Notes from the visit. The customer builds drive units for guided vehicles and supplies one large vehicle maker, who reopens the contract every year. They need a brushless servo motor with a holding brake and an encoder, about 20,000 a year. It has to bolt to their present gear units without any change there.

**Fixed faces:** 60 mm square flange; 50 h7 pilot, 3 mm high; four M5 screws on a 70 mm circle, driven from behind the flange; 14 h6 shaft, 30 mm out, with a 5 mm keyway and an M5 thread in its end.

**Ratings:** 400 W at 3000 rpm (1.27 N m), 3.8 N m peak, up to 6000 rpm when lightly loaded. The drive gives 48 V, 12 A continuous and 40 A for 3 s. The shaft carries 240 N across at mid-length and 67 N along.

**Room:** at most 160 mm behind the mounting face. Cable entries may rise 17 mm above one side. Mass up to 2.1 kg.

**Brake:** the vehicle parks on ramps, so it must hold 1.8 N m without power, also when worn, and rock no more than 1 degree. It must release on 24 V less 10%, hot.

**Feedback:** 2500 lines, index and commutation signals, on a 5 V differential interface.

**Surroundings:** IP65 for the motor, not its plugs. Full rated load in 40 °C air on a 250 x 250 x 6 mm aluminium plate, insulation class B.

**Leads:** power, brake and feedback each go to a separate plug. Leads get snagged, so each must stand a 100 N pull. Their contract punishes stopped vehicles, so a damaged lead must be replaceable without soldering inside the motor or disturbing the rotor.

We'd build it as any motor firm does: our own winding, potting, machining and assembly, with outside suppliers for electronics, mouldings, rubber, pressings, castings, extrusions, powder metal, springs, forgings, heat treatment and coating.

---

**What the ramp and the gear unit ask**

At 12 A the motor must give 1.27 N m, or 0.106 N m/A. The rated shear on a 30 mm bore, 40 mm long, is 1.27 / (0.015 × π × 0.030 × 0.040) = 22 kPa, which a potted magnet motor can sustain. The peak is three times that.

The front bearing's centre lies 29.5 mm behind the middle of the shaft's free end, and the bearings are 110.5 mm apart. The front one therefore carries 240 × (1 + 29.5/110.5) = 304 N and the rear one 64 N.

**Spending 160 mm of length**

The order from the front is main bearing, stator, brake, rear bearing, encoder. The stack runs from 29 to 69 mm behind the mounting face, the potting ends at 81.1, the brake with its hub lies between 81.4 and 120.5, the rear bearing between 121 and 129, and the cover ends at 145.

The housing is an extruded 6063-T6 tube between two A380 die castings. A single deep casting loses: over 120 mm, even 1 degree of draft takes 2.1 mm a side, and the wall beside the stator is only 2.5 mm at mid-side. The extrusion has no draft, and its corner flutes give the M5 screws and their key a straight way in. At 20,000 a year the dies are justified. The castings are machined only at fits, joints and holes.

**Copper in a small slot**

Twelve slots and ten poles keep the end turns short. Each tooth carries 24 turns of 0.85 mm wire. Half a slot has 28.7 mm² between shoe and yoke, of which 13.6 is copper, or 47%.

A one-piece stator would need a lane for the winding needle. A 2 mm lane in a slot about 6.9 mm wide leaves 71% of it, so the rest would have to be 67% copper. That isn't practical with round wire. The stator is therefore twelve separate segments of stamped 0.5 mm M400-50A sheet, wound in the open and locked by tongue and groove.

Two coils are in series and two such pairs in parallel, which gives 0.075 ohm a phase. Hot, they lose 3 × 12² × 0.104 = 45 W. Filled epoxy round the coils and a bonded shrink fit of 0.1 mm in the body lead this heat out. With brake and iron the total is about 65 W. I estimate 95 °C at the body and 110 °C in the winding.

**A rotor that stays together at 6000 rpm**

Twenty NdFeB magnets sit in two rows, offset by 3 degrees against cogging. At 6000 rpm each pulls outward with 0.0023 × 0.0132 × 628² = 12 N. A glass-fibre band 0.2 mm thick holds them at about 5 MPa and leaves a 0.4 mm air gap. Two brass rings beside the core take the balancing cuts.

The shaft is turned and ground C45. Its bending stress at the front bearing is 7,080 N mm / 331 mm³ = 21 MPa. In the circlip's groove before it, 14.3 mm across, it is 5,760 / 287 = 20 MPa, and even a notch factor of 3 leaves that at 60. The shoulder from 14 to 15 mm lies 2 mm behind the mounting face, because in front of it a gear unit bored for 14 mm would meet 15. In the shoulder's grinding relief, 13.6 mm across, the stress is 4,080 / 247 = 17 MPa. The track of the seal is hardened.

**One bearing takes the thrust**

The 6202 in the flange is held both ways, by a shoulder and a retainer plate. Its outer ring stands 0.15 mm out of the seat, so that the plate clamps the ring and not the casting. The 6001 at the rear slides in its seat under a 60 N wave spring, so the shaft can grow as it warms.

With 127 N of thrust, the 6202's equivalent load is about 410 N against a rating near 7.7 kN. Fatigue isn't its limit; grease at this temperature is.

**Holding without power, releasing when hot**

A permanent-magnet brake would have no lost motion, but its coil must cancel the magnet: too much current holds it shut as well as too little. Here the current falls from 24/57 = 0.42 A cold to 21.6/79 = 0.27 A hot. A spring-applied brake only needs enough, so I take that.

Six springs of 25.8 N press the armature on a lined disc. The disc's 40 mm diameter is set by the three spacers outside it, which clear it by 0.5 mm. Holding torque is 155 N × 2 faces × 0.42 × 18.3 mm = 2.4 N m.

Spacers, screws and disc carrier are austenitic stainless steel, so they neither bypass the 0.2 mm gap nor draw the disc to the lifted armature. The magnet body is pressed from soft iron powder, which forms its coil pocket and slot directly. The disc carrier and its hub are sintered too, because of their splines. Play in the spline and on the spacers adds up to 0.6 degrees.

**Counting beside a brake**

An optical disc would fit the length limit, but it would use up most of the spare 14 mm and sit next to a source of lining dust. A magnetic sensor facing a magnet on the shaft's end tolerates dust and fits under a cover 14 mm deep. It is sensitive to the brake's field, so a steel screen lies between them, and the magnet's hub is brass.

**Leads that come off from outside**

The power and brake leads plug in through ports in the body, under glass-filled nylon hoods. A clamp plate on each hood squeezes the grommet by 15%, and a crimped ferrule behind the bulkhead takes the pull. On the brake lead, whose ferrule is the smaller, 100 N bears on about 17 mm², or 6 MPa. The feedback lead's ferrule bears on its grommet instead. The feedback lead plugs into the encoder board, so its cover must be lifted. The board's socket lies 120 degrees round from the lead's hole, which gives the wires length for that.

O-rings squeezed by 23%, gaskets squeezed by 20% and a nitrile lip seal close the motor. A service seal, 14 x 25 x 4 mm, can later be pressed into the recess round the shaft.

**Putting it together**

1. Segments are stacked, wound, joined, soldered to the connection board and potted. The ring drops into the heated body.
2. The rotor goes into the flange with its bearing, and the body is guided over it.
3. The brake is screwed to the rear shield. Both slide in by hand while the shaft is turned until the splines meet.
4. Only then is the rear bearing pressed on by its inner ring, with the drive end on an anvil.
5. The encoder is fitted and calibrated, and the feedback lead plugged in. Then come the cover, the other two leads and the hoods.

**Against the brief**

- Mounting faces: met, with a 60 mm square, a 50 h7 pilot 3 mm high and four 5.5 mm holes on 70 mm, reached from behind. Shaft: met by its sizes, as it stays 14 mm across from its end to 1 mm behind the mounting face, where the relief begins. It is still to be tried on a gear unit.
- 400 W, 1.27 N m on 12 A: not shown yet. The design value is 1.27 with no reserve, so the torque constant must be worked out for hot, weak magnets. A shortfall needs a longer stack.
- 3.8 N m on 40 A: to be tested. Without saturation it would be 4.2.
- 6000 rpm: to be tested with the drive. The line voltage would peak at 54 V, above the 48 V supply, so the drive must weaken the field beyond about 4800 rpm.
- Shaft loads: met. The worst notch sees 60 MPa, and C45 stands about 250 in alternating bending.
- Length: met, 145.8 of 160 mm over the heads of the cover's screws. Cable entries: met, 14.6 of 17 mm. Mass: met, about 1.9 of 2.1 kg.
- Holding 1.8 N m: not shown for the lowest friction. With worn linings and springs 7% weak it is 2.16 N m, and I estimate 2.05 hot, both at 0.42. That leaves 12% for scatter, which the linings' maker must guarantee and worn brakes must prove.
- Rocking: met, 0.6 degrees of the 1 allowed.
- Release on 21.6 V, hot: to be tested. When new, an estimated 270 N pulls against 166 N from strong springs. At the wear limit, a gap of 0.3 mm, it is 167 N against 162. This is the design's thinnest margin. If the brake doesn't lift there, its coil needs thicker wire, for more ampere-turns at more heat.
- Feedback signals: to be tested. The lead and its connectors carry all six signal pairs, but the 2500 lines depend on the sensor chip, which isn't chosen here. It and its line driver must still be drawn on the board.
- Class B in 40 °C air: to be tested. There is no temperature sensor, so overload protection rests with the drive.
- IP65 and the 100 N pull: to be tested.
- Separate plugs and lead replacement: met. The feedback lead is the slow one, as its contacts go into the plug only after the wires have passed the cover.

One more weak spot: the encoder's connector is rated for 105 °C, and I expect 98 °C there, so the class B test must measure it too. If it runs hotter than its rating, a connector for higher temperature must replace it.

design.py (build123d, millimetres) builds the pieces and their assembly, and ends with product, the parts list, where each made piece names the folder of its shop programs. Its other words: bodies: what moves as one, the first standing still; joins: how the copies of a body hold; joints: a tree, each at 0 in the pose drawn; after: joints that move first; stops: copies that meet at the end of a range; springs: their two ends; cables: drawn only; order: each copy with the way it comes from, and how far; show: about six seconds of the product at work; stands: false if it is held, hung or bolted down; mounted: what a wall, door or bench holds; in_place: wound, tied or threaded where it sits; yearly: how many are made in a year; spec: the ratings, loads, sizes and flows of such a product; drives: what moves each axis; tools: tool points with their payload. Part 1 of 3:

FILE: design.py
"""60 mm, 400 W brushless servo motor with a holding brake and a magnetic encoder.

Round pieces are built about their own z, which points to the motor's rear; their y is up.
A name that ends in _AT is a station: the distance behind the mounting face.
"""

import math
from types import SimpleNamespace

from build123d import *


# ---- Frame and mounting face (the usual 60 mm servo flange: pilot 50 h7, four M5 on 70)
FRAME, FRAME_CORNER = 60, 3
AXIS_HEIGHT = FRAME / 2
MOUNT_CIRCLE, MOUNT_HOLE = 70, 5.5
PILOT_D, PILOT_H = 50, 3
POCKET_IN, POCKET_OUT, POCKET_DEPTH, POCKET_RIB, POCKET_DRAFT = 16.5, 21.3, 1, 3.2, 10
RECESS_D, RECESS_FLOOR = 25, 1
FLUTE_R, FLUTE_EDGE = 4.75, 1
FLUTE_SIDE = 20
GROOVE_FROM, GROOVE_KNEE, GROOVE_TO, GROOVE_DEPTH = 10, 12, 14.4, 3
FLANGE_T, BODY_L, SHIELD_T, COVER_L = 8, 120, 3, 14
SHIELD_AT = FLANGE_T + BODY_L
COVER_AT = SHIELD_AT + SHIELD_T
LEAD_IN, EDGE = 0.5, 0.3

# ---- Housing screws: two pinwheels of M3 on one circle
TIE_R, TIE_ANGLE = 32, 58
COVER_SCREW_ANGLE = 90 - TIE_ANGLE
M3_CLEAR, M3_DEPTH = 3.4, 9.5
PITCH = {2: 0.4, 2.5: 0.45, 3: 0.5, 5: 0.8}
WASHER_T = 1  # DIN 7980
NOTCH_R, NOTCH_DEPTH, NOTCH_FLARE = 3.6, 4.2, 42
WINDOW_R, WINDOW_DEPTH, COVER_NOTCH_DEPTH = 3.4, 4.3, 2.6
DOWEL_D, DOWEL_L, DOWEL_OUT, DOWEL_PLAY = 2, 6, 2, 0.2  # one in each end of the body clocks the flange and the shield
DOWEL_R, DOWEL_ANGLE, DOWEL_DEPTH = 30.4, 114, 4.7
# Two lands in the top of the bore take the brake hood's threads, and clock the stator and the brake by their flats.
LAND_HEIGHT, LAND_CHANNEL, LANDS_AT, FLAT = 24.3, 9.2, 76.8, 24

# ---- Castings
STOCK, DRAFT_OUT, DRAFT_IN, CAST_FILLET, ROOT = 0.5, 1.5, 3, 0.9, 0.55
SPIGOT_D, SPIGOT_L, SPIGOT_IN, SPIGOT_PLAY = 55.4, 5.5, 24.7, 0.04
CORD, GLAND_DEPTH, GLAND_W, GLAND_FROM = 1.5, 1.15, 2, 1.7  # O-rings and their grooves
REGISTER_D, REGISTER_L, REGISTER_IN = 53.4, 3.1, 23.2
BOSS_D = 6.6
HUB_CORING = (13.7, 16.6, 2.5)  # pockets under the front bearing: two radii and the rib between them
COVER_WALL, COVER_PAD = 2, 26.6

# ---- Bearings and seal (bore, outside, width, inner ring's outside)
FRONT_BEARING, FRONT_BEARING_AT = (15, 35, 11, 21.4), 9  # 6202
FRONT_BEARING_END = FRONT_BEARING_AT + FRONT_BEARING[2]
NIP = 0.15  # the outer ring stands so far out of its seat, more than its width's tolerance, so that the retainer clamps it
HUB_END = FRONT_BEARING_END - NIP
REAR_BEARING = (12, 28, 8, 17.1)  # 6001
# The wave spring only preloads the bearings, with 60 N at 900 MPa; the clamped front bearing takes the shaft's thrust both ways.
WAVE_D, WAVE_W, WAVE_T, WAVE_FREE, WAVE_GAP = 27.6, 3.4, 0.35, 2.8, 2
REAR_BEARING_AT = COVER_AT - WAVE_GAP - REAR_BEARING[2]
# The recess round the shaft is the seat of a service seal 14 x 25 x 4, which goes in from the front when this one is worn.
SEAL_D, SEAL_W, SEAL_AT, THROAT_D, RELIEF_D = 24, 5, 2.5, 17, 31
CLIP_T, CLIP_GROOVE_D, CLIP_GROOVE_W = 1, 14.3, 1.1  # DIN 471 for a 15 mm shaft
RETAINER_T, RETAINER_IN, RETAINER_OUT, RETAINER_R, RETAINER_LOBE = 1.2, 30, 40, 21.5, 3.7
SEAT_PLAY, END_FLOAT, SHIELD_HUB_D = 0.02, 0.5, 34  # the front ring is bonded in that play, the rear one slides

# ---- Stator: 12 segments, wound singly with 24 turns of 0.85 wire (layers of 8, 8, 6 and 2), locked into a ring and potted.
# Two coils are in series and two such pairs in parallel, in star: 0.075 ohm a phase. At 12 A the hot copper loses 45 W, the whole
# motor 65 W; on a 250 x 250 x 6 plate in air of 40 C the body reaches 95 C and the potted winding 110 C, within class B.
SHEET, LAMINATIONS, STACK_AT = 0.5, 80, 29
STACK = SHEET * LAMINATIONS
BODY_BORE, STATOR_SEAT, SHRINK_FIT, STATOR_BORE = 54, 55, 0.1, 30
SLOTS, TOOTH_W, TOOTH_FROM, TOOTH_TO, SHOE_TIP, SLOT_MOUTH = 12, 4, 16.2, 24.5, 15.6, 2
SLOT_PITCH = 360 / SLOTS
TEETH = [SLOT_PITCH * (k + 0.5) for k in range(SLOTS)]
TONGUE_R, TONGUE_D, TONGUE_PLAY = 26.45, 1, 0.04
LINER_T, WIRE_D, COIL_GAP, END_TURNS = 0.25, 0.85, 0.1, 3.5
INSULATOR_T, INSULATOR_H, INSULATOR_IN, INSULATOR_OUT = 1.2, 5, (15.2, 4.4), (25.8, 12)  # walls: back along the tooth and width
PEG_D, PEG_R = 1.1, 25.15
COIL_LEAD, LEAD_TAIL = (22.3, 2), 0.6  # along and across its tooth, and how far it stands out of the board
RING_BOARD_D, RING_BOARD_BORE, RING_BOARD_T = 52.6, 31, 1.6
RING_BOARD_AT = STACK_AT + STACK + INSULATOR_H
COIL_PAD_HOLE, PHASE_PAD_HOLE, PHASE_PIN = 1.15, 1.8, 1.5
PHASE_PITCH, PHASE_PIN_Y = 4, 17.6
PHASE_PADS = [(k * PHASE_PITCH, PHASE_PIN_Y) for k in (-1, 0, 1)]  # U, V, W
PHASE_SOCKET, PHASE_NOSE, SOCKET_LEGS = (13.4, 4.2, 8), (11.8, 2.8, 5), 0.8  # wide, along the motor, high
PHASE_HEAD, PHASE_HEAD_UP, PHASE_ENTRY = (13, 5, 8), 1.2, 2.6  # the angled plug's head; heights above the body
PORT_AT = RING_BOARD_AT + RING_BOARD_T + SOCKET_LEGS + PHASE_SOCKET[1] / 2
POTTING_D, POTTING_BORE, POTTING_COVER = 53.4, 30.2, 0.5
POTTING_END_AT = PORT_AT + PHASE_SOCKET[1] / 2 + POTTING_COVER

# ---- Shaft (14 h6 x 30, keyway for a DIN 6885 key 5 x 5, which is shipped loose)
SHAFT_D, SHAFT_OUT, SHOULDER_AT, SHAFT_CHAMFER = 14, 30, 2, 0.6  # shoulder and relief lie behind the mounting face
KEYWAY_W, KEYWAY_DEPTH, KEYWAY_END_AT, KEY_ANGLE = 5, 3, -5.5, 72
END_THREAD, END_THREAD_L, END_SINK = 5, 10, 5.5
UNDERCUT_W, UNDERCUT_D = 1, 13.6
BEARING_FIT, PRESS_FIT = 0.01, 0.03
COLLAR_D, CORE_SEAT, NECK_D, HUB_SEAT, WAIST_D = 20, 18, 16, 14, 13.6
ABUTMENT_L, ABUTMENT_EDGE = 1.1, 0.15  # the 6001's shoulder of 14, behind the brake's bore, ground with the hub's seat
STUB_SHOULDER_D, STUB_D, STUB_AT, STUB_L, CENTRE_HOLE = 10, 8, 129.5, 3, 2.5
SHAFT_END_AT = STUB_AT + STUB_L
TAB_SLOT_W, TAB_SLOT_FLOOR = 3, 8.1
HUB_KEY, HUB_KEY_L, HUB_KEY_DEPTH = 4, 8, 2.5  # DIN 6885 A

# ---- Rotor: 10 poles in two rows, skewed by half a cogging period
POLES, SKEW, CORE_D, BOND_LINE = 10, 3, 24, 0.04
MAGNET_W, MAGNET_OUT, ROTOR_D = 6.5, 28.8, 29.2
NIB_W, NIB_H, TAB_PLAY = 0.75, 0.6, 0.1
BALANCE_D, BALANCE_T = 28, 3

# ---- Brake: it holds 2 N m or more until its linings have worn the gap to 0.3, where it still lifts on 21.6 V with its coil at 120 C.
# Its spacers, screws and disc are non-magnetic, so that no flux passes the gap by them and the lifted armature doesn't draw the disc.
BRAKE_D, BRAKE_L, BRAKE_BORE, BRAKE_GAP = 53, 24.5, 14.5, 0.2
BRAKE_PILOT_PLAY, BRAKE_PILOT_H, BRAKE_MOUNT_DEPTH = 0.1, 1.3, 7.5  # it is centred in the rear bearing's seat
WELL_IN, WELL_OUT, WELL_DEPTH, WELL_SLOT = 25, 40, 20, 8  # the coil's pocket, and the slot down which its socket slides
BOBBIN_WALL, BOBBIN_L, BOBBIN_PLAY, BOBBIN_SLIT, WINDING_D = 0.9, 19.4, 0.2, 1.2, 39
RESIN_SINK, RESIN_TOP = 0.2, 22.5  # below the pole face, and its height in the slot
COIL_SOCKET, COIL_SOCKET_FOOT, COIL_PLUG, COIL_PLUG_TOP = (6.6, 5.6, 6), 20.3, (5.2, 3.2, 7), 29  # wide, along the motor, high
COIL_PIN, COIL_PIN_L, COIL_PINS = 0.6, 5.5, [(-1, 0), (1, 0)]
ARMATURE_T, PLATE_T, PLATE_BORE = 4, 3, 31
DISC_D, DISC_WEB, DISC_BOSS_D, DISC_BOSS_L, LINING_IN, LINING_T = 40, 2, 29, 5, 33, 1
DISC_T = DISC_WEB + 2 * LINING_T
# Lost motion with the brake shut: 0.08 at radius 12 in the spline and 0.1 at radius 23 on the spacers, 0.6 degrees in all.
SPLINE_TEETH, SPLINE_MODULE, SPLINE_ANGLE, SPLINE_PLAY, SPLINE_LEAD = 24, 1, 30, 0.08, 0.7  # involute, flat root, side fit
BRAKE_HUB_L, BRAKE_HUB_PLAY = 8.4, 0.7
BRAKE_SCREW_R, SPACER_ANGLE, HEAD_ROOM = 23, 30, 6.2
BRAKE_MOUNTS = (64, 210, 330)  # uneven, so that it fits the shield one way only
SPACER_D, SPACER_BORE, SPACER_PLAY, BRAKE_TAP_DEPTH = 5, 3.3, 0.1, 6.5
SPACER_L = DISC_T + ARMATURE_T + BRAKE_GAP
SPRING_R, SPRING_SPREAD, SPRING_POCKET, SPRING_DEPTH = 23.25, 18, 4.6, 11  # one on each side of each spacer
SPRING_ANGLES = [SPACER_ANGLE + 120 * k + side * SPRING_SPREAD for k in range(3) for side in (-1, 1)]
SPRING_D, SPRING_WIRE, SPRING_COILS, SPRING_FREE = 4.4, 0.7, 9, 16
SPRING_L = SPRING_DEPTH + BRAKE_GAP
BRAKE_AT = REAR_BEARING_AT - END_FLOAT - BRAKE_PILOT_H - BRAKE_L
BOBBIN_AT = BRAKE_AT + WELL_DEPTH - BOBBIN_L
ARMATURE_AT = BRAKE_AT - BRAKE_GAP - ARMATURE_T
DISC_AT = ARMATURE_AT - DISC_T
PLATE_AT = DISC_AT - PLATE_T
BRAKE_HUB_AT = ARMATURE_AT - BRAKE_HUB_PLAY - BRAKE_HUB_L
BRAKE_LEAD_AT = BOBBIN_AT + BOBBIN_L - BOBBIN_WALL - COIL_SOCKET[1] / 2

# ---- Encoder
ENCODER_TURN = 120  # the socket lies so far round from the lead's hole, which gives the wires 55 mm for lifting the cover off
SCREEN_T, SCREEN_D, SCREEN_BORE = 0.8, 45.4, 14  # it also caps the rear bearing's seat
CARRIER_WALL, CARRIER_SEAT, CARRIER_BORE, CARRIER_POST, CARRIER_MOUTH = 1.5, 6.6, 15, 5.6, 22
CARRIER_PEG, CARRIER_PEG_L, CARRIER_PEG_R, CARRIER_PLAY = 2.4, 2.5, 20, 0.1
PEG_HOLE_DEPTH = 2  # blind, which keeps the brake's dust from the encoder
BOARD_D, BOARD_T, BOARD_FLAT, BOARD_PLAY = 42, 1.2, 16, 0.3
BOARD_SCREW_R, BOARD_SCREW_ANGLE, BOARD_HOLE, BOARD_TAP_DEPTH = 17.5, 30, 2.7, 8.5
CARRIER_AT = COVER_AT + SCREEN_T
BOARD_AT = CARRIER_AT + CARRIER_SEAT
SENSOR_HUB_D, SENSOR_HUB_L, SENSOR_HUB_SEAT, SENSOR_HUB_VENT = 11, 6.5, 3.2, 3
SENSOR_MAGNET = (6, 2.5)
SOCKET, SOCKET_MOUTH, PLUG_GRIP = (17, 5.4, 4.2), 16.1, 0.06  # Molex Pico-Clasp, 15 ways

# ---- Hoods: x runs back from the front wall (the encoder's from its middle), z up from the body
POWER = SimpleNamespace(at=56, length=30, width=36, height=14.6, apex=14, arch=31, crown=105,
                        lead=7.5, entry=3.1, clamp_y=9.5, screw=2.5, screw_l=8, screw_x=15, screw_y=14, well=5.6, hole=3.6, seat=4, core=2)
BRAKE = SimpleNamespace(at=93.5, length=24, width=22, height=13.4, apex=8.5, arch=26, crown=50,
                        lead=6, entry=2.8, clamp_y=7.3, screw=2, screw_l=8, screw_x=13.5, screw_y=7.7, well=4.8, hole=3, seat=4.5, core=1.2)
SIGNAL = SimpleNamespace(at=137, length=15, width=28, height=10.8, crown=35, collar=9, collar_top=12,
                         lead=6.2, screw=2.5, screw_l=10, screw_x=0, screw_y=10, well=6, hole=3.6, seat=7)
HOOD_FRONT, HOOD_SLANT, HOOD_CORNER, HOOD_EDGE, HOOD_BLEND, HOOD_DRAFT = 7.5, 45, 1.5, 0.7, 0.5, 1
CLAMP_T, CLAMP_HEAD, CLAMP_SINK = 3, 3.8, 4.4  # ISO 7050 ST2.2
HOOD_WALL, HOOD_LIP, HOOD_FOOT, HOOD_BOSS_WALL, BULKHEAD = 2.2, 0.9, 0.8, 1.3, 3.4
HOOD_RUN_ON = 1.6  # pitches by which the tap passes a hood screw, and the drill the tap; the holes stay blind
GASKET_T, GASKET_ROOM, GASKET_PLAY = 1, 0.8, 0.15
GROMMET_WALL, GROMMET_L, GROMMET_ROOM, LEAD_PLAY = 1.4, 2.6, 2.2, 0.3  # the clamp plates shorten them by 15%
SIGNAL_GROMMET_WALL, SIGNAL_GROMMET_L = 1.7, 3  # its tapered socket thins it by 19%, and leaves it room to lengthen
SIGNAL_GROMMET_FOOT = SIGNAL.height - HOOD_WALL - SIGNAL_GROMMET_L
# A ferrule is crimped into each jacket, behind the bulkhead or under the encoder's grommet; its flange passes a pull of 150 N on to the hood.
FERRULE_L, FERRULE_WALL, FERRULE_BITE, FERRULE_FLANGE = 3, 0.5, 0.3, 0.9
LIMITER_PLAY, LIMITER_GRIP = 0.2, 0.08  # brass sleeves take the hood screws' force off the plastic
TAPPING_D, TAPPING_L, TAPPING_PILOT, TAPPING_DEPTH = 2.2, 9.5, 1.8, 7.1
PORT_L, PORT_W, BRAKE_PORT = 15, 6, 7.5  # the inner plugs' ways through the body
EARTH_AT, EARTH_Y, EARTH_ANGLE, LUG_T, LUG_L = 80.2, 11.8, 213, 0.8, 7.8

# ---- Labels, left blank
FILM = 0.1
RATING_AT, RATING_L, RATING_W = 113.5, 28, 20
WARNING_AT, WARNING_SIDE, WARNING_DROP = 67.4, 16, 4.9

# ---- Where the plugs lie: x, y of the lead's end; ways across and up; pitch
POWER_PLUG, BRAKE_PLUG, SIGNAL_PLUG = (-45, 160, 2, 2, 5.7), (-20, 180, 2, 1, 4.2), (135, 250, 5, 3, 4.2)


# ======================================================================== helpers
def polar(radius, angle):
    return radius * math.cos(math.radians(angle)), radius * math.sin(math.radians(angle))


def circle_of(radius, first, count):
    return [polar(radius, first + k * 360 / count) for k in range(count)]


def at_angles(radius, angles):
    return [polar(radius, angle) for angle in angles]


def lean(depth, angle):
    return depth * math.tan(math.radians(angle))


def half_section(*points):
    """A face to revolve about z, from (r, z) or (r, z, corner radius)."""
    with BuildSketch(Plane.XZ) as section:
        Polygon(*[p[:2] for p in points], align=None)
        for r, z, radius in (p for p in points if len(p) == 3):
            fillet(section.vertices().sort_by_distance((r, z, 0))[0], radius)
    return section.sketch


def edge_notches(radius, angles, width):
    """Round-ended slots from a circle of centres out through the rim."""
    with BuildSketch() as notches:
        with Locations(*[Rot(0, 0, angle) * Pos(radius + width, 0) for angle in angles]):
            SlotCenterToCenter(2 * width, width)
    return notches.sketch


def fluted_square(plane):
    """The frame's outline, with a flute at each corner for the mounting screw and its key."""
    with BuildSketch(plane) as outline:
        Rectangle(FRAME, FRAME)
        with GridLocations(FRAME + 2 * FLUTE_SIDE, FRAME + 2 * FLUTE_SIDE, 2, 2):
            RectangleRounded(FRAME, FRAME, FLUTE_R, mode=Mode.SUBTRACT)
        fillet([v for v in outline.vertices() if max(abs(v.X), abs(v.Y)) > FRAME / 2 - 0.01], FLUTE_EDGE)
    return outline.sketch


def screw_pocket(plane, angle, radius, flare, back):
    """Room for the head of the housing screw at that angle, open to the nearest side of the frame.
    One wall spreads by flare toward the middle of that side, the other by back toward the corner."""
    out = 90 * round(angle / 90)
    hand = 1 if angle > out else -1
    x, y = polar(TIE_R, angle)
    ways = (out - hand * flare, out + hand * back)
    feet = [Vector(x, y) + Vector(polar(radius, way + side * hand * 90)) for way, side in zip(ways, (-1, 1))]
    ends = [foot + Vector(polar(4 * radius, way)) for foot, way in zip(feet, ways)]
    far = Vector(x, y) + Vector(polar(5 * radius, sum(ways) / 2))
    with BuildSketch(plane) as pocket:
        with BuildLine():
            ThreePointArc(feet[0], Vector(x, y) - Vector(polar(radius, sum(ways) / 2)), feet[1])
            Polyline(feet[1], ends[1], far, ends[0], feet[0])
        make_face()
    return pocket.sketch


def tapped_holes(places, d, depth, start, way, pitches=3):
    """Tapped holes, plain at the major diameter, drilled so many pitches deeper; way: +1 or -1 along z."""
    core, run_on = (d - PITCH[d]) / 2, pitches * PITCH[d]
    shape = [(0, 0), (d / 2, 0), (d / 2, depth), (core, depth), (core, depth + run_on), (0, depth + run_on + lean(core, 20))]
    with BuildPart() as hole:
        revolve(half_section(*[(r, start + way * z) for r, z in shape]), Axis.Z)
    return [Pos(x, y) * hole.part for x, y in places]


def dowel_hole(place, d, depth, start, way):
    """A blind hole for a dowel or peg, with a lead-in; way: +1 or -1 along z."""
    r = d / 2
    shape = [(0, 0), (r + EDGE, 0), (r, EDGE), (r, depth), (0, depth + lean(r, 20))]
    with BuildPart() as hole:
        revolve(half_section(*[(x, start + way * z) for x, z in shape]), Axis.Z)
    return Pos(*place) * hole.part


def spigot_path(way):
    """(r, z) from the tip of a spigot to its root at z = 0, past its O-ring groove; way: the side on which it stands."""
    r = (SPIGOT_D - SPIGOT_PLAY) / 2
    floor = SPIGOT_D / 2 - GLAND_DEPTH
    path = [(r - LEAD_IN, SPIGOT_L), (r, SPIGOT_L - LEAD_IN), (r, GLAND_FROM + GLAND_W), (floor, GLAND_FROM + GLAND_W),
            (floor, GLAND_FROM), (r, GLAND_FROM), (r, 0)]
    return [(radius, way * z) for radius, z in path]


def tube(outside, bore, length, edge=0):
    with BuildPart() as ring:
        Cylinder(outside / 2, length, align=(Align.CENTER, Align.CENTER, Align.MIN))
        Hole(bore / 2)
        if edge:
            chamfer(ring.edges().filter_by(GeomType.CIRCLE), edge)
    return ring.part


# ======================================================================== housings
def arc_pocket(inside, outside, rib, span, depth, draft):
    """A cast pocket between two radii and two ribs that lie span apart; its mouth is at z = 0, its floor above."""
    tip = Vector(0, rib / 2 / math.sin(math.radians(span / 2)))
    with BuildPart() as pocket:
        with BuildSketch() as arc:
            Circle(outside)
            Circle(inside, mode=Mode.SUBTRACT)
            Polygon(tip, *[tip + Vector(polar(FRAME, 90 + side * span / 2)) for side in (-1, 1)], align=None, mode=Mode.INTERSECT)
            fillet(arc.vertices(), 2 * ROOT)
        extrude(amount=depth, taper=draft)
        fillet(pocket.edges().group_by(Axis.Z)[-1], ROOT)
    return pocket.part


def flange_casting():
    """The front flange as it leaves the die; z = 0 is the mounting face."""
    back, spigot_top, hub_top = FLANGE_T + STOCK, FLANGE_T + SPIGOT_L, HUB_END + STOCK
    seat, seal, seal_end = FRONT_BEARING[1] / 2 - STOCK, SEAL_D / 2 - STOCK, SEAL_AT + SEAL_W
    recess, throat, relief = RECESS_D / 2 - STOCK, THROAT_D / 2 - STOCK, RELIEF_D / 2 - STOCK
    hub, floor, spigot = FRONT_BEARING[1] / 2 + 2.6, 2, SPIGOT_D / 2 + STOCK
    coring_mouth = FRONT_BEARING_AT + STOCK + 2 * ROOT
    with BuildPart() as casting:
        with BuildSketch(Plane.XY.offset(back)):
            RectangleRounded(FRAME, FRAME, FRAME_CORNER)
        extrude(amount=-(back + STOCK), taper=DRAFT_OUT)
        Hole(PILOT_D / 2)
        revolve(half_section(
            (PILOT_D / 2 + STOCK, -PILOT_H), (PILOT_D / 2 + STOCK + 0.15, -STOCK, ROOT), (spigot - 1, -STOCK), (spigot + 1, back),
            (spigot + 0.2, back, ROOT), (spigot, spigot_top),
            (SPIGOT_IN, spigot_top), (SPIGOT_IN - 0.5, floor, CAST_FILLET), (hub + 0.7, floor, CAST_FILLET), (hub, hub_top),
            (seat + 0.2, hub_top), (seat - 0.25, FRONT_BEARING_AT + STOCK, ROOT), (relief, FRONT_BEARING_AT + STOCK),
            (relief - 0.15, seal_end + STOCK, ROOT), (seal + 0.1, seal_end + STOCK), (seal - 0.2, SEAL_AT + STOCK, ROOT),
            (throat, SEAL_AT + STOCK), (throat - 0.2, RECESS_FLOOR - STOCK), (recess - 0.2, RECESS_FLOOR - STOCK, ROOT),
            (recess + 0.1, -PILOT_H)), Axis.Z)
        with BuildSketch(Plane.XY.offset(hub_top)):
            with PolarLocations(RETAINER_R + 0.7, 3, 90):
                RectangleRounded(BOSS_D + 0.6, BOSS_D, 1.2)
        extrude(amount=floor - hub_top - 0.5, taper=-DRAFT_OUT)
        fillet(casting.edges(Select.NEW).filter_by(lambda e: e.center().Z < spigot_top - 0.5), ROOT)
        with Locations(Pos(0, 0, coring_mouth) * Rot(180, 0, 0)), PolarLocations(0, 6):
            add(arc_pocket(*HUB_CORING, 60, coring_mouth - floor, DRAFT_IN), mode=Mode.SUBTRACT)
        with Locations((0, 0, -PILOT_H)), PolarLocations(0, 4):
            add(arc_pocket(POCKET_IN, POCKET_OUT, POCKET_RIB, 90, POCKET_DEPTH, POCKET_DRAFT), mode=Mode.SUBTRACT)
        for k in range(4):
            pocket = screw_pocket(Plane.XY.offset(NOTCH_DEPTH), TIE_ANGLE + 90 * k, NOTCH_R - 0.15, NOTCH_FLARE, 0)
            extrude(pocket, NOTCH_DEPTH + 2 * STOCK, dir=(0, 0, -1), taper=-DRAFT_IN, mode=Mode.SUBTRACT)
        fillet(casting.edges().filter_by_position(Axis.Z, NOTCH_DEPTH - 0.01, NOTCH_DEPTH + 0.01).filter_by(
            lambda e: max(abs(e.center().X), abs(e.center().Y)) < FRAME / 2 - STOCK and e.center().length > PILOT_D / 2), ROOT)
        with Locations(*circle_of(MOUNT_CIRCLE / 2, 45, 4)):
            with Locations((0, 0, FLANGE_T / 2)):
                Cone(MOUNT_HOLE / 2 - 0.3, MOUNT_HOLE / 2 - 0.75, FLANGE_T + 2 * STOCK, mode=Mode.SUBTRACT)
    return casting.part


def flange_turned():
    """The turned faces, as (r, z) in the order of cutting."""
    seat, seal, seal_end, recess = (FRONT_BEARING[1] + SEAT_PLAY) / 2, SEAL_D / 2, SEAL_AT + SEAL_W, RECESS_D / 2
    return SimpleNamespace(
        pilot=[(PILOT_D / 2 - 0.4, -PILOT_H), (PILOT_D / 2, 0.4 - PILOT_H), (PILOT_D / 2, 0)],
        recess=[(recess + 0.4, -PILOT_H), (recess, 0.4 - PILOT_H), (recess, RECESS_FLOOR), (THROAT_D / 2, RECESS_FLOOR)],
        seats=[(seat + LEAD_IN, HUB_END), (seat, HUB_END - LEAD_IN), (seat, FRONT_BEARING_AT), (RELIEF_D / 2, FRONT_BEARING_AT),
               (RELIEF_D / 2, seal_end), (seal + LEAD_IN, seal_end), (seal, seal_end - LEAD_IN), (seal, SEAL_AT), (THROAT_D / 2, SEAL_AT)],
        spigot=[(r, FLANGE_T + z) for r, z in spigot_path(1)])


def make_flange():
    cut = flange_turned()
    with BuildPart() as flange:
        add(flange_casting())
        revolve(half_section(*cut.pilot, (FRAME, 0), (FRAME, -PILOT_H)), Axis.Z, mode=Mode.SUBTRACT)
        revolve(half_section(*cut.spigot, (FRAME, FLANGE_T), (FRAME, FLANGE_T + SPIGOT_L)), Axis.Z, mode=Mode.SUBTRACT)
        revolve(half_section((0, -PILOT_H), *cut.recess, *cut.seats[::-1], (FRAME, HUB_END), (FRAME, HUB_END + 1), (0, HUB_END + 1)),
                Axis.Z, mode=Mode.SUBTRACT)
        with PolarLocations(MOUNT_CIRCLE / 2, 4, 45):
            Hole(MOUNT_HOLE / 2)
        with PolarLocations(TIE_R, 4, TIE_ANGLE):
            Hole(M3_CLEAR / 2)
        add(tapped_holes(circle_of(RETAINER_R, 90, 3), 3, BRAKE_TAP_DEPTH, HUB_END, -1), mode=Mode.SUBTRACT)
        add(dowel_hole(polar(DOWEL_R, DOWEL_ANGLE), DOWEL_D + DOWEL_PLAY, DOWEL_OUT + LEAD_IN, FLANGE_T, -1), mode=Mode.SUBTRACT)
    return flange.part


def body_bore():
    """The extrusion's hollow, with its two lands and the channel between them, which lets the brake's socket pass."""
    with BuildSketch() as bore:
        Circle(BODY_BORE / 2)
        with Locations(*[(side * (LAND_CHANNEL + FRAME) / 2, LAND_HEIGHT + FRAME / 2) for side in (1, -1)]):
            RectangleRounded(FRAME, FRAME, 1, mode=Mode.SUBTRACT)
        fillet([v for v in bore.vertices() if v.Y > LAND_HEIGHT + 1.5], 0.5)
    return bore.sketch


def body_section():
    """The extruded tube: fluted corners, two grooves in each side."""
    side, floor = FRAME / 2, FRAME / 2 - GROOVE_DEPTH
    with BuildSketch() as section:
        add(fluted_square(Plane.XY))
        for sx in (1, -1):
            for sy in (1, -1):
                groove = [(side, GROOVE_FROM), (floor, GROOVE_KNEE), (floor, GROOVE_TO), (side, GROOVE_TO)]
                Polygon(*[(sx * x, sy * y) for x, y in groove][::-sx * sy], align=None, mode=Mode.SUBTRACT)
        fillet([v for v in section.vertices() if abs(v.Y) < GROOVE_TO + 0.01], 0.5)
        add(body_bore(), mode=Mode.SUBTRACT)
    return section.sketch


def body_turned():
    """The two bores as (r, depth from their own end): front with the stator's seat and shoulder, and rear; both run out on the lands."""
    mouth, seat, first = SPIGOT_D / 2, STATOR_SEAT / 2, STACK_AT - FLANGE_T
    clear, lands, rear = BODY_BORE / 2 + 0.1, LANDS_AT - FLANGE_T, SPIGOT_L + 0.5
    lead_in = [(mouth + LEAD_IN, 0), (mouth, 2 * LEAD_IN)]
    return SimpleNamespace(
        front=[*lead_in, (mouth, first - 2), (seat, first - 1), (seat, first + STACK), (clear, first + STACK), (clear, lands),
               (LAND_HEIGHT + 1, lands), (LAND_HEIGHT, lands + 1)],
        rear=[*lead_in, (mouth, rear), (LAND_HEIGHT, rear + mouth - LAND_HEIGHT)])


def hood_screws(hood):
    """Station and y of a hood's two screws."""
    return [(hood.at + hood.screw_x, side * hood.screw_y) for side in (1, -1)]


def hood_thread_depth(hood):
    return hood.screw_l - hood.seat + HOOD_RUN_ON * PITCH[hood.screw]


def hood_threads(hood, top):
    """They lie outside the gasket, so they end short of the motor's inside."""
    return [top * hole for hole in tapped_holes(hood_screws(hood), hood.screw, hood_thread_depth(hood), 0, -1, HOOD_RUN_ON)]


def make_body():
    cut = body_turned()
    top = Plane((0, FRAME / 2, -FLANGE_T), x_dir=(0, 0, 1), z_dir=(0, 1, 0))
    with BuildPart() as body:
        extrude(body_section(), BODY_L)
        revolve(half_section((0, 0), *cut.front, (0, cut.front[-1][1])), Axis.Z, mode=Mode.SUBTRACT)
        revolve(half_section(*[(r, BODY_L - z) for r, z in [(0, 0), *cut.rear, (0, cut.rear[-1][1])]]), Axis.Z, mode=Mode.SUBTRACT)
        ties = circle_of(TIE_R, TIE_ANGLE, 4)
        add(tapped_holes(ties, 3, M3_DEPTH, 0, 1), mode=Mode.SUBTRACT)
        add(tapped_holes(ties + circle_of(TIE_R, COVER_SCREW_ANGLE, 4), 3, M3_DEPTH, BODY_L, -1), mode=Mode.SUBTRACT)
        for end, way in ((0, 1), (BODY_L, -1)):
            add(dowel_hole(polar(DOWEL_R, DOWEL_ANGLE), DOWEL_D, DOWEL_DEPTH, end, way), mode=Mode.SUBTRACT)
        add(hood_threads(POWER, top) + hood_threads(BRAKE, top), mode=Mode.SUBTRACT)
        with BuildSketch(top):
            with Locations((EARTH_AT, EARTH_Y)):
                Circle(3 / 2)  # M3, inside the gasket
            with Locations((PORT_AT, 0)):
                SlotOverall(PORT_L, PORT_W, rotation=90)
            with Locations((BRAKE_LEAD_AT, 0)):
                Circle(BRAKE_PORT / 2)
        extrude(amount=-FRAME / 4, mode=Mode.SUBTRACT)
    return body.part


BRAKE_FACE = BRAKE_AT + BRAKE_L - SHIELD_AT  # the shield's face for the brake, from its plate


def shield_casting():
    """The rear shield as it leaves the die; z = 0 is the face that meets the body."""
    back, hub_top = SHIELD_T + STOCK, BRAKE_FACE - STOCK
    seat, hub = REAR_BEARING[1] / 2 - STOCK, SHIELD_HUB_D / 2
    spigot, register = SPIGOT_D / 2 + STOCK, REGISTER_D / 2 + STOCK
    with BuildPart() as casting:
        extrude(fluted_square(Plane.XY.offset(-STOCK)), back + STOCK, taper=DRAFT_OUT)
        Hole(PILOT_D / 2)
        revolve(half_section(
            (seat, SHIELD_T), (REGISTER_IN - 0.2, SHIELD_T, ROOT), (REGISTER_IN, SHIELD_T + REGISTER_L), (register, SHIELD_T + REGISTER_L),
            (register + 0.15, back, ROOT), (register + 1, back), (spigot + 1, -STOCK), (spigot + 0.2, -STOCK, ROOT), (spigot, -SPIGOT_L),
            (SPIGOT_IN, -SPIGOT_L), (SPIGOT_IN - 0.3, 0, CAST_FILLET), (hub + 0.55, 0, CAST_FILLET), (hub, hub_top), (seat + 0.2, hub_top),
            (seat - 0.3, -STOCK)), Axis.Z)
        with BuildSketch(Plane.XY.offset(hub_top)):
            with Locations(*[Rot(0, 0, angle) * Pos(BRAKE_SCREW_R, 0) for angle in BRAKE_MOUNTS]):
                Circle(BOSS_D / 2)
                Rectangle(BOSS_D + 0.4, SHIELD_T, align=(Align.MAX, Align.CENTER))
            with PolarLocations(BOARD_SCREW_R, 3, BOARD_SCREW_ANGLE):
                Circle(BOSS_D / 2 - 0.4)
        extrude(amount=STOCK - hub_top, taper=-DRAFT_OUT)
        fillet(casting.edges(Select.NEW).filter_by(lambda e: e.center().Z > hub_top + 0.01), ROOT)
    return casting.part


def shield_turned():
    """The bearing's seat runs right through: the bearing goes in from the rear, when the shield is on."""
    seat = (REAR_BEARING[1] + SEAT_PLAY) / 2
    register, floor, tip = (REGISTER_D - SPIGOT_PLAY) / 2, REGISTER_D / 2 - GLAND_DEPTH, SHIELD_T + REGISTER_L
    return SimpleNamespace(
        seat=[(seat + 0.4, BRAKE_FACE), (seat, BRAKE_FACE + 0.4), (seat, SHIELD_T - 0.4), (seat + 0.4, SHIELD_T)],
        spigot=spigot_path(-1),
        register=[(register - 0.4, tip), (register, tip - 0.4), (register, SHIELD_T + GLAND_W), (floor, SHIELD_T + GLAND_W), (floor, SHIELD_T)])


def make_rear_shield():
    cut = shield_turned()
    with BuildPart() as shield:
        add(shield_casting())
        split(bisect_by=Plane.XY.offset(BRAKE_FACE))
        revolve(half_section((0, cut.seat[0][1]), *cut.seat, (0, SHIELD_T)), Axis.Z, mode=Mode.SUBTRACT)
        for path in (cut.spigot, cut.register):
            revolve(half_section(*path, (FRAME, path[-1][1]), (FRAME, path[0][1])), Axis.Z, mode=Mode.SUBTRACT)
        with Locations(*circle_of(TIE_R, TIE_ANGLE, 4), *circle_of(TIE_R, COVER_SCREW_ANGLE, 4)):
            Hole(M3_CLEAR / 2)
        add(tapped_holes(circle_of(BOARD_SCREW_R, BOARD_SCREW_ANGLE, 3), 2.5, BOARD_TAP_DEPTH, SHIELD_T, -1), mode=Mode.SUBTRACT)
        add(tapped_holes(at_angles(BRAKE_SCREW_R, BRAKE_MOUNTS), 3, BRAKE_MOUNT_DEPTH, BRAKE_FACE, 1), mode=Mode.SUBTRACT)
        with Locations(polar(DOWEL_R, DOWEL_ANGLE)):
            Hole((DOWEL_D + DOWEL_PLAY) / 2)
        for place in circle_of(CARRIER_PEG_R, ENCODER_TURN, 2):
            add(dowel_hole(place, CARRIER_PEG + CARRIER_PLAY, PEG_HOLE_DEPTH, SHIELD_T, -1), mode=Mode.SUBTRACT)
    return shield.part


def cover_room(grow=0):
    """The cast hollow of the encoder cover."""
    mouth, floor = REGISTER_D / 2 - STOCK + 0.1 + grow, COVER_L - COVER_WALL + grow
    return half_section((0, -STOCK), (mouth, -STOCK), (mouth - lean(floor + STOCK, DRAFT_IN), floor, 1.5), (0, floor))


def cover_casting():
    """The encoder cover as it leaves the die; z = 0 is the face that meets the shield."""
    with BuildPart() as casting:
        extrude(fluted_square(Plane.XY.offset(-STOCK)), COVER_L + STOCK, taper=DRAFT_OUT)
        fillet(casting.faces().sort_by(Axis.Z)[-1].edges(), 0.5)
        with BuildSketch(Plane.XY.offset(-STOCK)):
            with Locations((0, FRAME / 2 + STOCK + 0.2)):
                Rectangle(COVER_PAD, 3, align=(Align.CENTER, Align.MAX))
        extrude(amount=COVER_L + STOCK, taper=DRAFT_OUT)
        revolve(cover_room(), Axis.Z, mode=Mode.SUBTRACT)
        for k in range(4):
            window = screw_pocket(Plane.XY.offset(WINDOW_DEPTH), TIE_ANGLE + 90 * k, WINDOW_R - 0.15, 0, 105)
            extrude(window, WINDOW_DEPTH + 2 * STOCK, dir=(0, 0, -1), taper=-DRAFT_IN, mode=Mode.SUBTRACT)
            notch = screw_pocket(Plane.XY.offset(COVER_L - COVER_NOTCH_DEPTH), COVER_SCREW_ANGLE + 90 * k, WINDOW_R, 5, 90)
            extrude(notch, COVER_NOTCH_DEPTH + STOCK, dir=(0, 0, 1), taper=-DRAFT_IN, mode=Mode.SUBTRACT)
    return casting.part


def cover_turned():
    r = REGISTER_D / 2
    return [(r + 0.45, 0), (r, 0.6), (r, REGISTER_L + 0.3), (r - 1, REGISTER_L + 1.3)]


def make_encoder_cover():
    top = Plane((0, FRAME / 2, -COVER_AT), x_dir=(0, 0, 1), z_dir=(0, 1, 0))
    bore = cover_turned()
    with BuildPart() as cover:
        add(cover_casting())
        split(bisect_by=Plane.XY)
        split(bisect_by=top, keep=Keep.BOTTOM)
        revolve(half_section((0, 0), *bore, (0, bore[-1][1])), Axis.Z, mode=Mode.SUBTRACT)
        with PolarLocations(TIE_R, 4, COVER_SCREW_ANGLE):
            Hole(M3_CLEAR / 2)
        with BuildSketch(top):
            with Locations((SIGNAL.at, 0)):
                Circle((SIGNAL.lead + LEAD_PLAY) / 2)
        extrude(amount=-FRAME / 4, mode=Mode.SUBTRACT)
        add(hood_threads(SIGNAL, top), mode=Mode.SUBTRACT)
    return cover.part


def retainer_outline():
    with BuildSketch() as outline:
        Circle(RETAINER_OUT / 2)
        with PolarLocations(RETAINER_R, 3, 90):
            Circle(RETAINER_LOBE)
        fillet([v for v in outline.vertices() if abs(Vector(v).length - RETAINER_OUT / 2) < 0.01 and abs(v.Y) > 1], 3)
    return outline.sketch


def make_bearing_retainer():
    with BuildPart() as retainer:
        extrude(retainer_outline(), RETAINER_T)
        Hole(RETAINER_IN / 2)
        with PolarLocations(RETAINER_R, 3, 90):
            Hole(M3_CLEAR / 2)
    return retainer.part


# ======================================================================== stator
def slot_outline(inset=0):
    """The slot that lies on +x, between two parallel-sided teeth, without its mouth."""
    flank = [Vector(u, -v).rotate(Axis.Z, SLOT_PITCH / 2) for u, v in ((TOOTH_FROM, TOOTH_W / 2), (TOOTH_TO, TOOTH_W / 2))]
    half = [(SHOE_TIP, SLOT_MOUTH / 2), *[(p.X, p.Y) for p in flank]]
    with BuildSketch() as slot:
        Polygon(*[(x, -y) for x, y in half], (TOOTH_TO / math.cos(math.radians(SLOT_PITCH / 2)), 0), *half[::-1], align=None)
        if inset:
            offset(amount=-inset, kind=Kind.INTERSECTION)
    return slot.sketch


def slot_punch():
    """A slot with its mouth."""
    with BuildSketch() as punch:
        add(slot_outline())
        with Locations((SHOE_TIP, 0)):
            Rectangle(4, SLOT_MOUTH, align=(Align.CENTER, Align.CENTER))
    return punch.sketch


def segment_outline():
    """The tooth on +x with its twelfth of the yoke, which has a tongue on one side and a groove on the other."""
    with BuildSketch() as segment:
        Circle((STATOR_SEAT + SHRINK_FIT) / 2)
        Circle(STATOR_BORE / 2, mode=Mode.SUBTRACT)
        Polygon((0, 0), *at_angles(FRAME, (-SLOT_PITCH / 2, SLOT_PITCH / 2)), align=None, mode=Mode.INTERSECT)
        for side in (1, -1):
            add(slot_punch(), rotation=side * SLOT_PITCH / 2, mode=Mode.SUBTRACT)
        with Locations(polar(TONGUE_R, SLOT_PITCH / 2)):
            Circle(TONGUE_D / 2)
        with Locations(polar(TONGUE_R, -SLOT_PITCH / 2)):
            Circle((TONGUE_D + TONGUE_PLAY) / 2, mode=Mode.SUBTRACT)
    return segment.sketch


def make_stator_lamination():
    with BuildPart() as lamination:
        extrude(segment_outline(), SHEET)
    return lamination.part


def make_insulator():
    """Caps one end of one segment: the wire is wound over its floor, between its walls; the peg locates the board."""
    (shoe, shoe_w), (yoke, yoke_w) = INSULATOR_IN, INSULATOR_OUT
    with BuildPart() as insulator:
        for start, end, width, high in ((shoe, TOOTH_FROM, shoe_w, INSULATOR_H - 1), (TOOTH_TO, yoke, yoke_w, INSULATOR_H)):
            with BuildSketch():
                with Locations(((start + end) / 2, 0)):
                    RectangleRounded(end - start, width, 0.3)
            extrude(amount=high, taper=HOOD_DRAFT / 2)
        with Locations(((TOOTH_FROM + TOOTH_TO) / 2, 0)):
            Box(TOOTH_TO - TOOTH_FROM + 1, TOOTH_W, INSULATOR_T, align=(Align.CENTER, Align.CENTER, Align.MIN))
        fillet(insulator.edges().filter_by(Axis.X).filter_by_position(Axis.Z, INSULATOR_T - 0.01, INSULATOR_T + 0.01), 0.6)
        with BuildSketch(Plane.XY.offset(INSULATOR_H)):
            with Locations((PEG_R, 0)):
                Circle(PEG_D / 2)
        extrude(amount=INSULATOR_T, taper=HOOD_DRAFT)
    return insulator.part


def make_slot_liner():
    """Lines the half slot on the +y side of the tooth on +x; z = 0 is the middle of the stack."""
    with BuildPart() as liner:
        with BuildSketch():
            add(slot_outline(), rotation=SLOT_PITCH / 2)
            add(slot_outline(LINER_T), rotation=SLOT_PITCH / 2, mode=Mode.SUBTRACT)
            with Locations(Rot(0, 0, SLOT_PITCH / 2)):
                with Locations((0, -COIL_GAP)):
                    Rectangle(FRAME, FRAME, align=(Align.MIN, Align.MIN), mode=Mode.SUBTRACT)
                with Locations((SHOE_TIP, 0)):
                    Rectangle(2, SLOT_MOUTH + 0.4, mode=Mode.SUBTRACT)
        extrude(amount=STACK / 2 + INSULATOR_T, both=True)
    return liner.part


def make_coil():
    """The winding of the tooth on +x, with both its leads; z = 0 is the front of the stack."""
    window_w, window_l = TOOTH_W + 2 * LINER_T, STACK + 2 * INSULATOR_T
    with BuildPart() as coil:
        for u in (TOOTH_FROM + 0.3, TOOTH_TO - 0.3):
            build = lean(u, SLOT_PITCH / 2) - COIL_GAP - window_w / 2
            with BuildSketch(Plane.YZ.offset(u)):
                with Locations((0, STACK / 2)):
                    RectangleRounded(window_w + 2 * build, window_l + 2 * min(build, END_TURNS), build + 0.5)
        loft(ruled=True)
        with Locations((0, 0, STACK / 2)):
            Box(STATOR_SEAT, window_w, window_l, mode=Mode.SUBTRACT)
        with BuildSketch(Plane.XY.offset(STACK + INSULATOR_H + RING_BOARD_T + LEAD_TAIL)):
            with Locations(*[(COIL_LEAD[0], side * COIL_LEAD[1]) for side in (1, -1)]):
                Circle(WIRE_D / 2)
        extrude(amount=-(INSULATOR_H + RING_BOARD_T - INSULATOR_T))
    return coil.part


def coil_pads():
    """Where the two leads of each coil meet the connection board, coil by coil."""
    leads = [Vector(COIL_LEAD[0], side * COIL_LEAD[1]).rotate(Axis.Z, tooth) for tooth in TEETH for side in (-1, 1)]
    return [(p.X, p.Y) for p in leads]


def ring_board_outline():
    with BuildSketch() as outline:
        Circle(RING_BOARD_D / 2)
        Circle(RING_BOARD_BORE / 2, mode=Mode.SUBTRACT)
        add(edge_notches(PEG_R, TEETH, PEG_D + 0.2), mode=Mode.SUBTRACT)
    return outline.sketch


def make_connection_board():
    with BuildPart() as board:
        extrude(ring_board_outline(), RING_BOARD_T)
        with Locations(*coil_pads()):
            Hole(COIL_PAD_HOLE / 2)
        with Locations(*PHASE_PADS):
            Hole(PHASE_PAD_HOLE / 2)
    return board.part


# Where a segment's insulators and liners lie, from the front of its stack
CAPS = [Rot(180, 0, 0), Pos(0, 0, STACK)]
FLANKS = [Pos(0, 0, STACK / 2) * Rot(turn, 0, 0) for turn in (0, 180)]


def make_stator_potting():
    """The resin cast round the wound ring, its board and its socket; z = 0 is the front of the stack. The flat lies under the body's lands."""
    front, rear = -INSULATOR_H - POTTING_COVER, POTTING_END_AT - STACK_AT
    bore, rim, yoke = POTTING_BORE / 2, POTTING_D / 2, TONGUE_R - TONGUE_D
    tooth = [extrude(segment_outline(), STACK, dir=(0, 0, 1)), make_coil(), *[cap * make_insulator() for cap in CAPS],
             *[flank * make_slot_liner() for flank in FLANKS]]
    socket = Pos(0, FLAT, PORT_AT - STACK_AT)
    with BuildPart() as potting:
        revolve(half_section((bore, front), (rim, front), (rim, 0), (yoke, 0), (yoke, STACK), (rim, STACK), (rim, rear - LEAD_IN),
                             (rim - LEAD_IN, rear), (bore + LEAD_IN, rear), (bore, rear - LEAD_IN)), Axis.Z)
        with Locations((0, FLAT, LANDS_AT - STACK_AT - 0.3)):
            Box(FRAME, FRAME, FRAME, align=(Align.CENTER, Align.MIN, Align.MIN), mode=Mode.SUBTRACT)
        with Locations(socket):
            Box(PHASE_SOCKET[0], PHASE_SOCKET[2], PHASE_SOCKET[1], align=(Align.CENTER, Align.MAX, Align.CENTER), mode=Mode.SUBTRACT)
        for shape in tooth:
            add([Rot(0, 0, angle) * shape for angle in TEETH], mode=Mode.SUBTRACT)
        add([Pos(0, 0, STACK + INSULATOR_H) * make_connection_board(), socket * make_phase_socket()], mode=Mode.SUBTRACT)
    return max(potting.solids(), key=lambda solid: solid.volume)


# ======================================================================== rotor
def shaft_steps():
    """(diameter, from, to) along the shaft, from the drive end."""
    core_from, core_to = STACK_AT - BALANCE_T, STACK_AT + STACK + BALANCE_T + LEAD_IN
    ends = [(SHAFT_D, SHOULDER_AT), (FRONT_BEARING[0] + BEARING_FIT, FRONT_BEARING_END), (COLLAR_D, core_from), (CORE_SEAT + PRESS_FIT, core_to),
            (NECK_D, BRAKE_HUB_AT), (HUB_SEAT - BOND_LINE, BRAKE_HUB_AT + BRAKE_HUB_L + LEAD_IN),
            (WAIST_D, REAR_BEARING_AT - ABUTMENT_L), (HUB_SEAT - BOND_LINE, REAR_BEARING_AT),
            (REAR_BEARING[0] + BEARING_FIT, REAR_BEARING_AT + REAR_BEARING[2]), (STUB_SHOULDER_D, STUB_AT), (STUB_D - BOND_LINE, SHAFT_END_AT)]
    return [(d, start, end) for (d, end), start in zip(ends, [-SHAFT_OUT] + [end for _, end in ends])]


def shaft_keyways():
    """(width, from, to, radius of the floor) of the drive key's seat, the core's tab slot and the brake hub's key seat."""
    key_from = BRAKE_HUB_AT + (BRAKE_HUB_L - HUB_KEY_L) / 2
    return [(KEYWAY_W, -SHAFT_OUT - KEYWAY_W, KEYWAY_END_AT, SHAFT_D / 2 - KEYWAY_DEPTH),
            (TAB_SLOT_W, STACK_AT - TAB_SLOT_W / 2 - 0.5, STACK_AT + STACK + BALANCE_T + TAB_SLOT_W, TAB_SLOT_FLOOR),
            (HUB_KEY, key_from, key_from + HUB_KEY_L, HUB_SEAT / 2 - HUB_KEY_DEPTH)]


def shaft_contour():
    """(r, z) along the shaft; each step has a lead-in toward the end from which its part is fitted."""
    steps, points = shaft_steps(), []
    for k, (d, start, end) in enumerate(steps):
        r = d / 2
        rise = r - steps[k - 1][0] / 2 if k else r
        fall = r - steps[k + 1][0] / 2 if k + 1 < len(steps) else r
        first = SHAFT_CHAMFER if k == 0 else min(EDGE, rise)
        last = ABUTMENT_EDGE if end == REAR_BEARING_AT else EDGE if fall > 0.55 else fall
        points += [(r - first, start), (r, start + first)] if rise > 0 else [(r, start)]
        points += [(r, end - max(last, EDGE)), (r - last, end)] if fall > 0 else [(r, end)]
    return [p for p, q in zip(points, [None] + points) if not q or math.dist(p, q) > 0.001]


def shaft_grooves():
    """(diameter, from, to): the grinding relief at the drive shoulder, and the circlip's groove."""
    return [(UNDERCUT_D, SHOULDER_AT - UNDERCUT_W, SHOULDER_AT), (CLIP_GROOVE_D, FRONT_BEARING_AT - CLIP_GROOVE_W, FRONT_BEARING_AT)]

def make_shaft():
    """z = 0 lies in the mounting face; the keyways are on +x."""
    with BuildPart() as shaft:
        revolve(half_section((0, -SHAFT_OUT), *shaft_contour(), (0, SHAFT_END_AT)), Axis.Z)
        for d, start, end in shaft_grooves():
            revolve(half_section((d / 2, start), (COLLAR_D, start), (COLLAR_D, end), (d / 2, end)), Axis.Z, mode=Mode.SUBTRACT)
        for width, start, end, floor in shaft_keyways():
            with BuildSketch(Plane.YZ.offset(floor)):
                with Locations((0, (start + end) / 2)):
                    SlotOverall(end - start, width, rotation=90)
            extrude(amount=COLLAR_D, mode=Mode.SUBTRACT)
        add(tapped_holes([(0, 0)], END_THREAD, END_THREAD_L, -SHAFT_OUT, 1), mode=Mode.SUBTRACT)
        for end, way, mouth in ((-SHAFT_OUT, 1, END_SINK / 2), (SHAFT_END_AT, -1, CENTRE_HOLE / 2)):
            revolve(half_section((0, end), (mouth, end), (0, end + way * lean(mouth, 60))), Axis.Z, mode=Mode.SUBTRACT)
    return shaft.part


def make_rotor_lamination():
    """The tab is on +x, half the skew off the poles: turned over, the same lamination serves the second row."""
    with BuildPart() as lamination:
        with BuildSketch() as outline:
            Circle(CORE_D / 2)
            with PolarLocations(CORE_D / 2, POLES, SKEW / 2 + 180 / POLES):
                RectangleRounded(2 * NIB_H, NIB_W, 0.25)
            Circle((CORE_SEAT + PRESS_FIT) / 2 + BOND_LINE, mode=Mode.SUBTRACT)
            with Locations((TAB_SLOT_FLOOR + TAB_PLAY, 0)):
                RectangleRounded(2, TAB_SLOT_W - 2 * TAB_PLAY, 0.25, align=(Align.MIN, Align.CENTER))
        extrude(amount=SHEET)
    return lamination.part


def make_magnet():
    with BuildPart() as magnet:
        with BuildSketch():
            Circle(MAGNET_OUT / 2)
            Circle(CORE_D / 2 + BOND_LINE, mode=Mode.SUBTRACT)
            Rectangle(MAGNET_OUT, MAGNET_W, align=(Align.MIN, Align.CENTER), mode=Mode.INTERSECT)
        extrude(amount=STACK / 2)
    return magnet.part


def make_magnet_band():
    return tube(ROTOR_D, MAGNET_OUT, STACK)


def make_balance_ring():
    return tube(BALANCE_D, CORE_SEAT, BALANCE_T, EDGE)


# ======================================================================== brake
def brake_rim():
    with BuildSketch() as rim:
        Circle(BRAKE_D / 2)
        with Locations((0, FLAT)):
            Rectangle(BRAKE_D, BRAKE_D, align=(Align.CENTER, Align.MIN), mode=Mode.SUBTRACT)
    return rim.sketch


def brake_well():
    """The coil's pocket, with the slot through the outer pole."""
    with BuildSketch() as well:
        Circle(WELL_OUT / 2)
        Rectangle(WELL_SLOT, BRAKE_D, align=(Align.CENTER, Align.MIN))
        fillet([v for v in well.vertices() if 0 < v.Y < FLAT], 1)
        Circle(WELL_IN / 2, mode=Mode.SUBTRACT)
    return well.sketch


def brake_body_blank(stock=0):
    """The pressed magnet body; z = 0 is its pole face."""
    pilot, tip, relief = (REAR_BEARING[1] - BRAKE_PILOT_PLAY) / 2, BRAKE_L + BRAKE_PILOT_H, REAR_BEARING[3] / 2 + 1.5
    with BuildPart() as blank:
        revolve(half_section((BRAKE_BORE / 2, -stock), (BRAKE_D / 2, -stock), (BRAKE_D / 2, BRAKE_L), (pilot, BRAKE_L), (pilot, tip),
                             (relief + 0.3, tip), (relief, tip - 0.6), (BRAKE_BORE / 2, tip - 0.6)), Axis.Z)
        split(bisect_by=Plane.XZ.offset(-FLAT))
        extrude(brake_well(), WELL_DEPTH, both=True, mode=Mode.SUBTRACT)
    return blank.part


def make_brake_body():
    with BuildPart() as body:
        add(brake_body_blank())
        with Locations(*at_angles(BRAKE_SCREW_R, BRAKE_MOUNTS)):
            Hole(M3_CLEAR / 2)
        add(tapped_holes(circle_of(BRAKE_SCREW_R, SPACER_ANGLE, 3), 3, BRAKE_TAP_DEPTH, 0, 1), mode=Mode.SUBTRACT)
        with BuildSketch():
            with Locations(*at_angles(SPRING_R, SPRING_ANGLES)):
                Circle(SPRING_POCKET / 2)
        extrude(amount=SPRING_DEPTH, mode=Mode.SUBTRACT)
    return body.part


def bobbin_slit():
    """Leads the winding's start from the barrel to the socket, clear of the layers."""
    with BuildPart() as slit:
        with Locations((0, WELL_IN / 2 + 2 * BOBBIN_WALL, BOBBIN_L - 2 * BOBBIN_WALL)):
            Box(BOBBIN_SLIT, BRAKE_D, 2 * BOBBIN_WALL, align=(Align.CENTER, Align.MIN, Align.MIN))
    return slit.part


def make_brake_bobbin():
    """The lug on its rear flange carries the socket, and clocks the bobbin in the slot."""
    bore, rim = (WELL_IN + BOBBIN_PLAY) / 2, WELL_OUT / 2 - BOBBIN_PLAY
    barrel, rise = bore + BOBBIN_WALL, lean(BOBBIN_L / 2, 0.6)
    with BuildPart() as bobbin:
        revolve(half_section(
            (bore + rise, 0), (rim, 0), (rim, BOBBIN_WALL), (barrel + rise, BOBBIN_WALL + 0.2), (barrel + rise, BOBBIN_L - BOBBIN_WALL - 0.2),
            (rim, BOBBIN_L - BOBBIN_WALL), (rim, BOBBIN_L), (bore + rise, BOBBIN_L), (bore, BOBBIN_L / 2)), Axis.Z)
        with Locations((0, FLAT, BOBBIN_L)):
            Box(WELL_SLOT - 2 * BOBBIN_PLAY, FLAT - rim + 1, BOBBIN_WALL, align=(Align.CENTER, Align.MAX, Align.MAX))
        add(bobbin_slit(), mode=Mode.SUBTRACT)
    return bobbin.part


def make_brake_coil():
    """21 layers of 67 turns under a wrap of tape; both ends are wrapped on the tags of the socket's contacts and soldered."""
    barrel = WELL_IN + BOBBIN_PLAY + 2 * (BOBBIN_WALL + lean(BOBBIN_L / 2, 0.6))
    with BuildPart() as coil:
        with Locations((0, 0, BOBBIN_WALL + 0.2)):
            add(tube(WINDING_D, barrel, BOBBIN_L - 2 * BOBBIN_WALL - 0.4))
    return coil.part


def make_brake_potting():
    """The resin poured round the winding and the foot of its socket; z = 0 is the bobbin's front."""
    socket = Pos(0, COIL_SOCKET_FOOT, BRAKE_LEAD_AT - BOBBIN_AT)
    with BuildPart() as potting:
        with BuildSketch(Plane.XY.offset(BOBBIN_L)):
            add(brake_well())
            with Locations((0, RESIN_TOP)):
                Rectangle(BRAKE_D, BRAKE_D, align=(Align.CENTER, Align.MIN), mode=Mode.SUBTRACT)
        extrude(amount=RESIN_SINK - WELL_DEPTH)
        Cylinder(WELL_IN / 2 + BOBBIN_WALL, BOBBIN_L, align=(Align.CENTER, Align.CENTER, Align.MIN), mode=Mode.SUBTRACT)
        with Locations(socket):
            Box(COIL_SOCKET[0], COIL_SOCKET[2], COIL_SOCKET[1], align=(Align.CENTER, Align.MIN, Align.CENTER), mode=Mode.SUBTRACT)
        add([make_brake_bobbin(), make_brake_coil(), *coil_contacts(socket)], mode=Mode.SUBTRACT)
    return max(potting.solids(), key=lambda solid: solid.volume)


def brake_plate_outline():
    """The rim of both brake plates, notched for the heads of the mounting screws."""
    with BuildSketch() as outline:
        add(brake_rim())
        add(edge_notches(BRAKE_SCREW_R, BRAKE_MOUNTS, HEAD_ROOM), mode=Mode.SUBTRACT)
        fillet([v for v in outline.vertices() if Vector(v).length > FLAT + 0.5 and abs(v.Y) > 1], 1)
    return outline.sketch


def brake_ring(thickness, bore, hole):
    with BuildPart() as ring:
        extrude(brake_plate_outline(), thickness)
        Hole(bore / 2)
        with PolarLocations(BRAKE_SCREW_R, 3, SPACER_ANGLE):
            Hole(hole / 2)
    return ring.part


def make_armature():
    """It slides on the spacers in three reamed holes, which line the spacers up while their screws are tightened."""
    return brake_ring(ARMATURE_T, BRAKE_BORE, SPACER_D + SPACER_PLAY)


def make_brake_plate():
    return brake_ring(PLATE_T, PLATE_BORE, M3_CLEAR)


def spline_radii(inside):
    """Least and greatest radius of the hub's teeth, or of the gaps inside the disc."""
    pitch = SPLINE_TEETH * SPLINE_MODULE / 2
    return (pitch - 0.45 * SPLINE_MODULE, pitch + 0.75 * SPLINE_MODULE) if inside else (pitch - 0.75 * SPLINE_MODULE, pitch + 0.5 * SPLINE_MODULE)


def spline_outline(inside=False):
    """The hub's outline, or the disc's hole; the play comes off the hub's teeth."""
    pitch, (low, high) = SPLINE_TEETH * SPLINE_MODULE / 2, spline_radii(inside)
    thick = math.pi * SPLINE_MODULE / 2 - (0 if inside else SPLINE_PLAY)
    pressure = lambda r: math.acos(pitch * math.cos(math.radians(SPLINE_ANGLE)) / r)
    involute = lambda r: math.tan(pressure(r)) - pressure(r)
    half = lambda r: math.degrees(thick / 2 / pitch + involute(pitch) - involute(r))
    step = 360 / SPLINE_TEETH
    with BuildSketch() as outline:
        with BuildLine():
            for k in range(SPLINE_TEETH):
                for side in (-1, 1):
                    ThreePointArc(*[polar(r, k * step + side * half(r)) for r in (low, pitch, high)])
                ThreePointArc(*at_angles(high, (k * step - half(high), k * step, k * step + half(high))))
                ThreePointArc(*at_angles(low, (k * step + half(low), (k + 0.5) * step, (k + 1) * step - half(low))))
        make_face()
    return outline.sketch


def disc_blank():
    """The pressed carrier of the linings; z = 0 is the end of its boss."""
    top = DISC_BOSS_L + DISC_WEB
    with BuildPart() as disc:
        revolve(half_section((0, 0), (DISC_BOSS_D / 2, 0), (DISC_BOSS_D / 2, DISC_BOSS_L, ROOT), (DISC_D / 2, DISC_BOSS_L),
                             (DISC_D / 2, top), (0, top)), Axis.Z)
        extrude(spline_outline(inside=True), top, dir=(0, 0, 1), mode=Mode.SUBTRACT)
    return disc.part
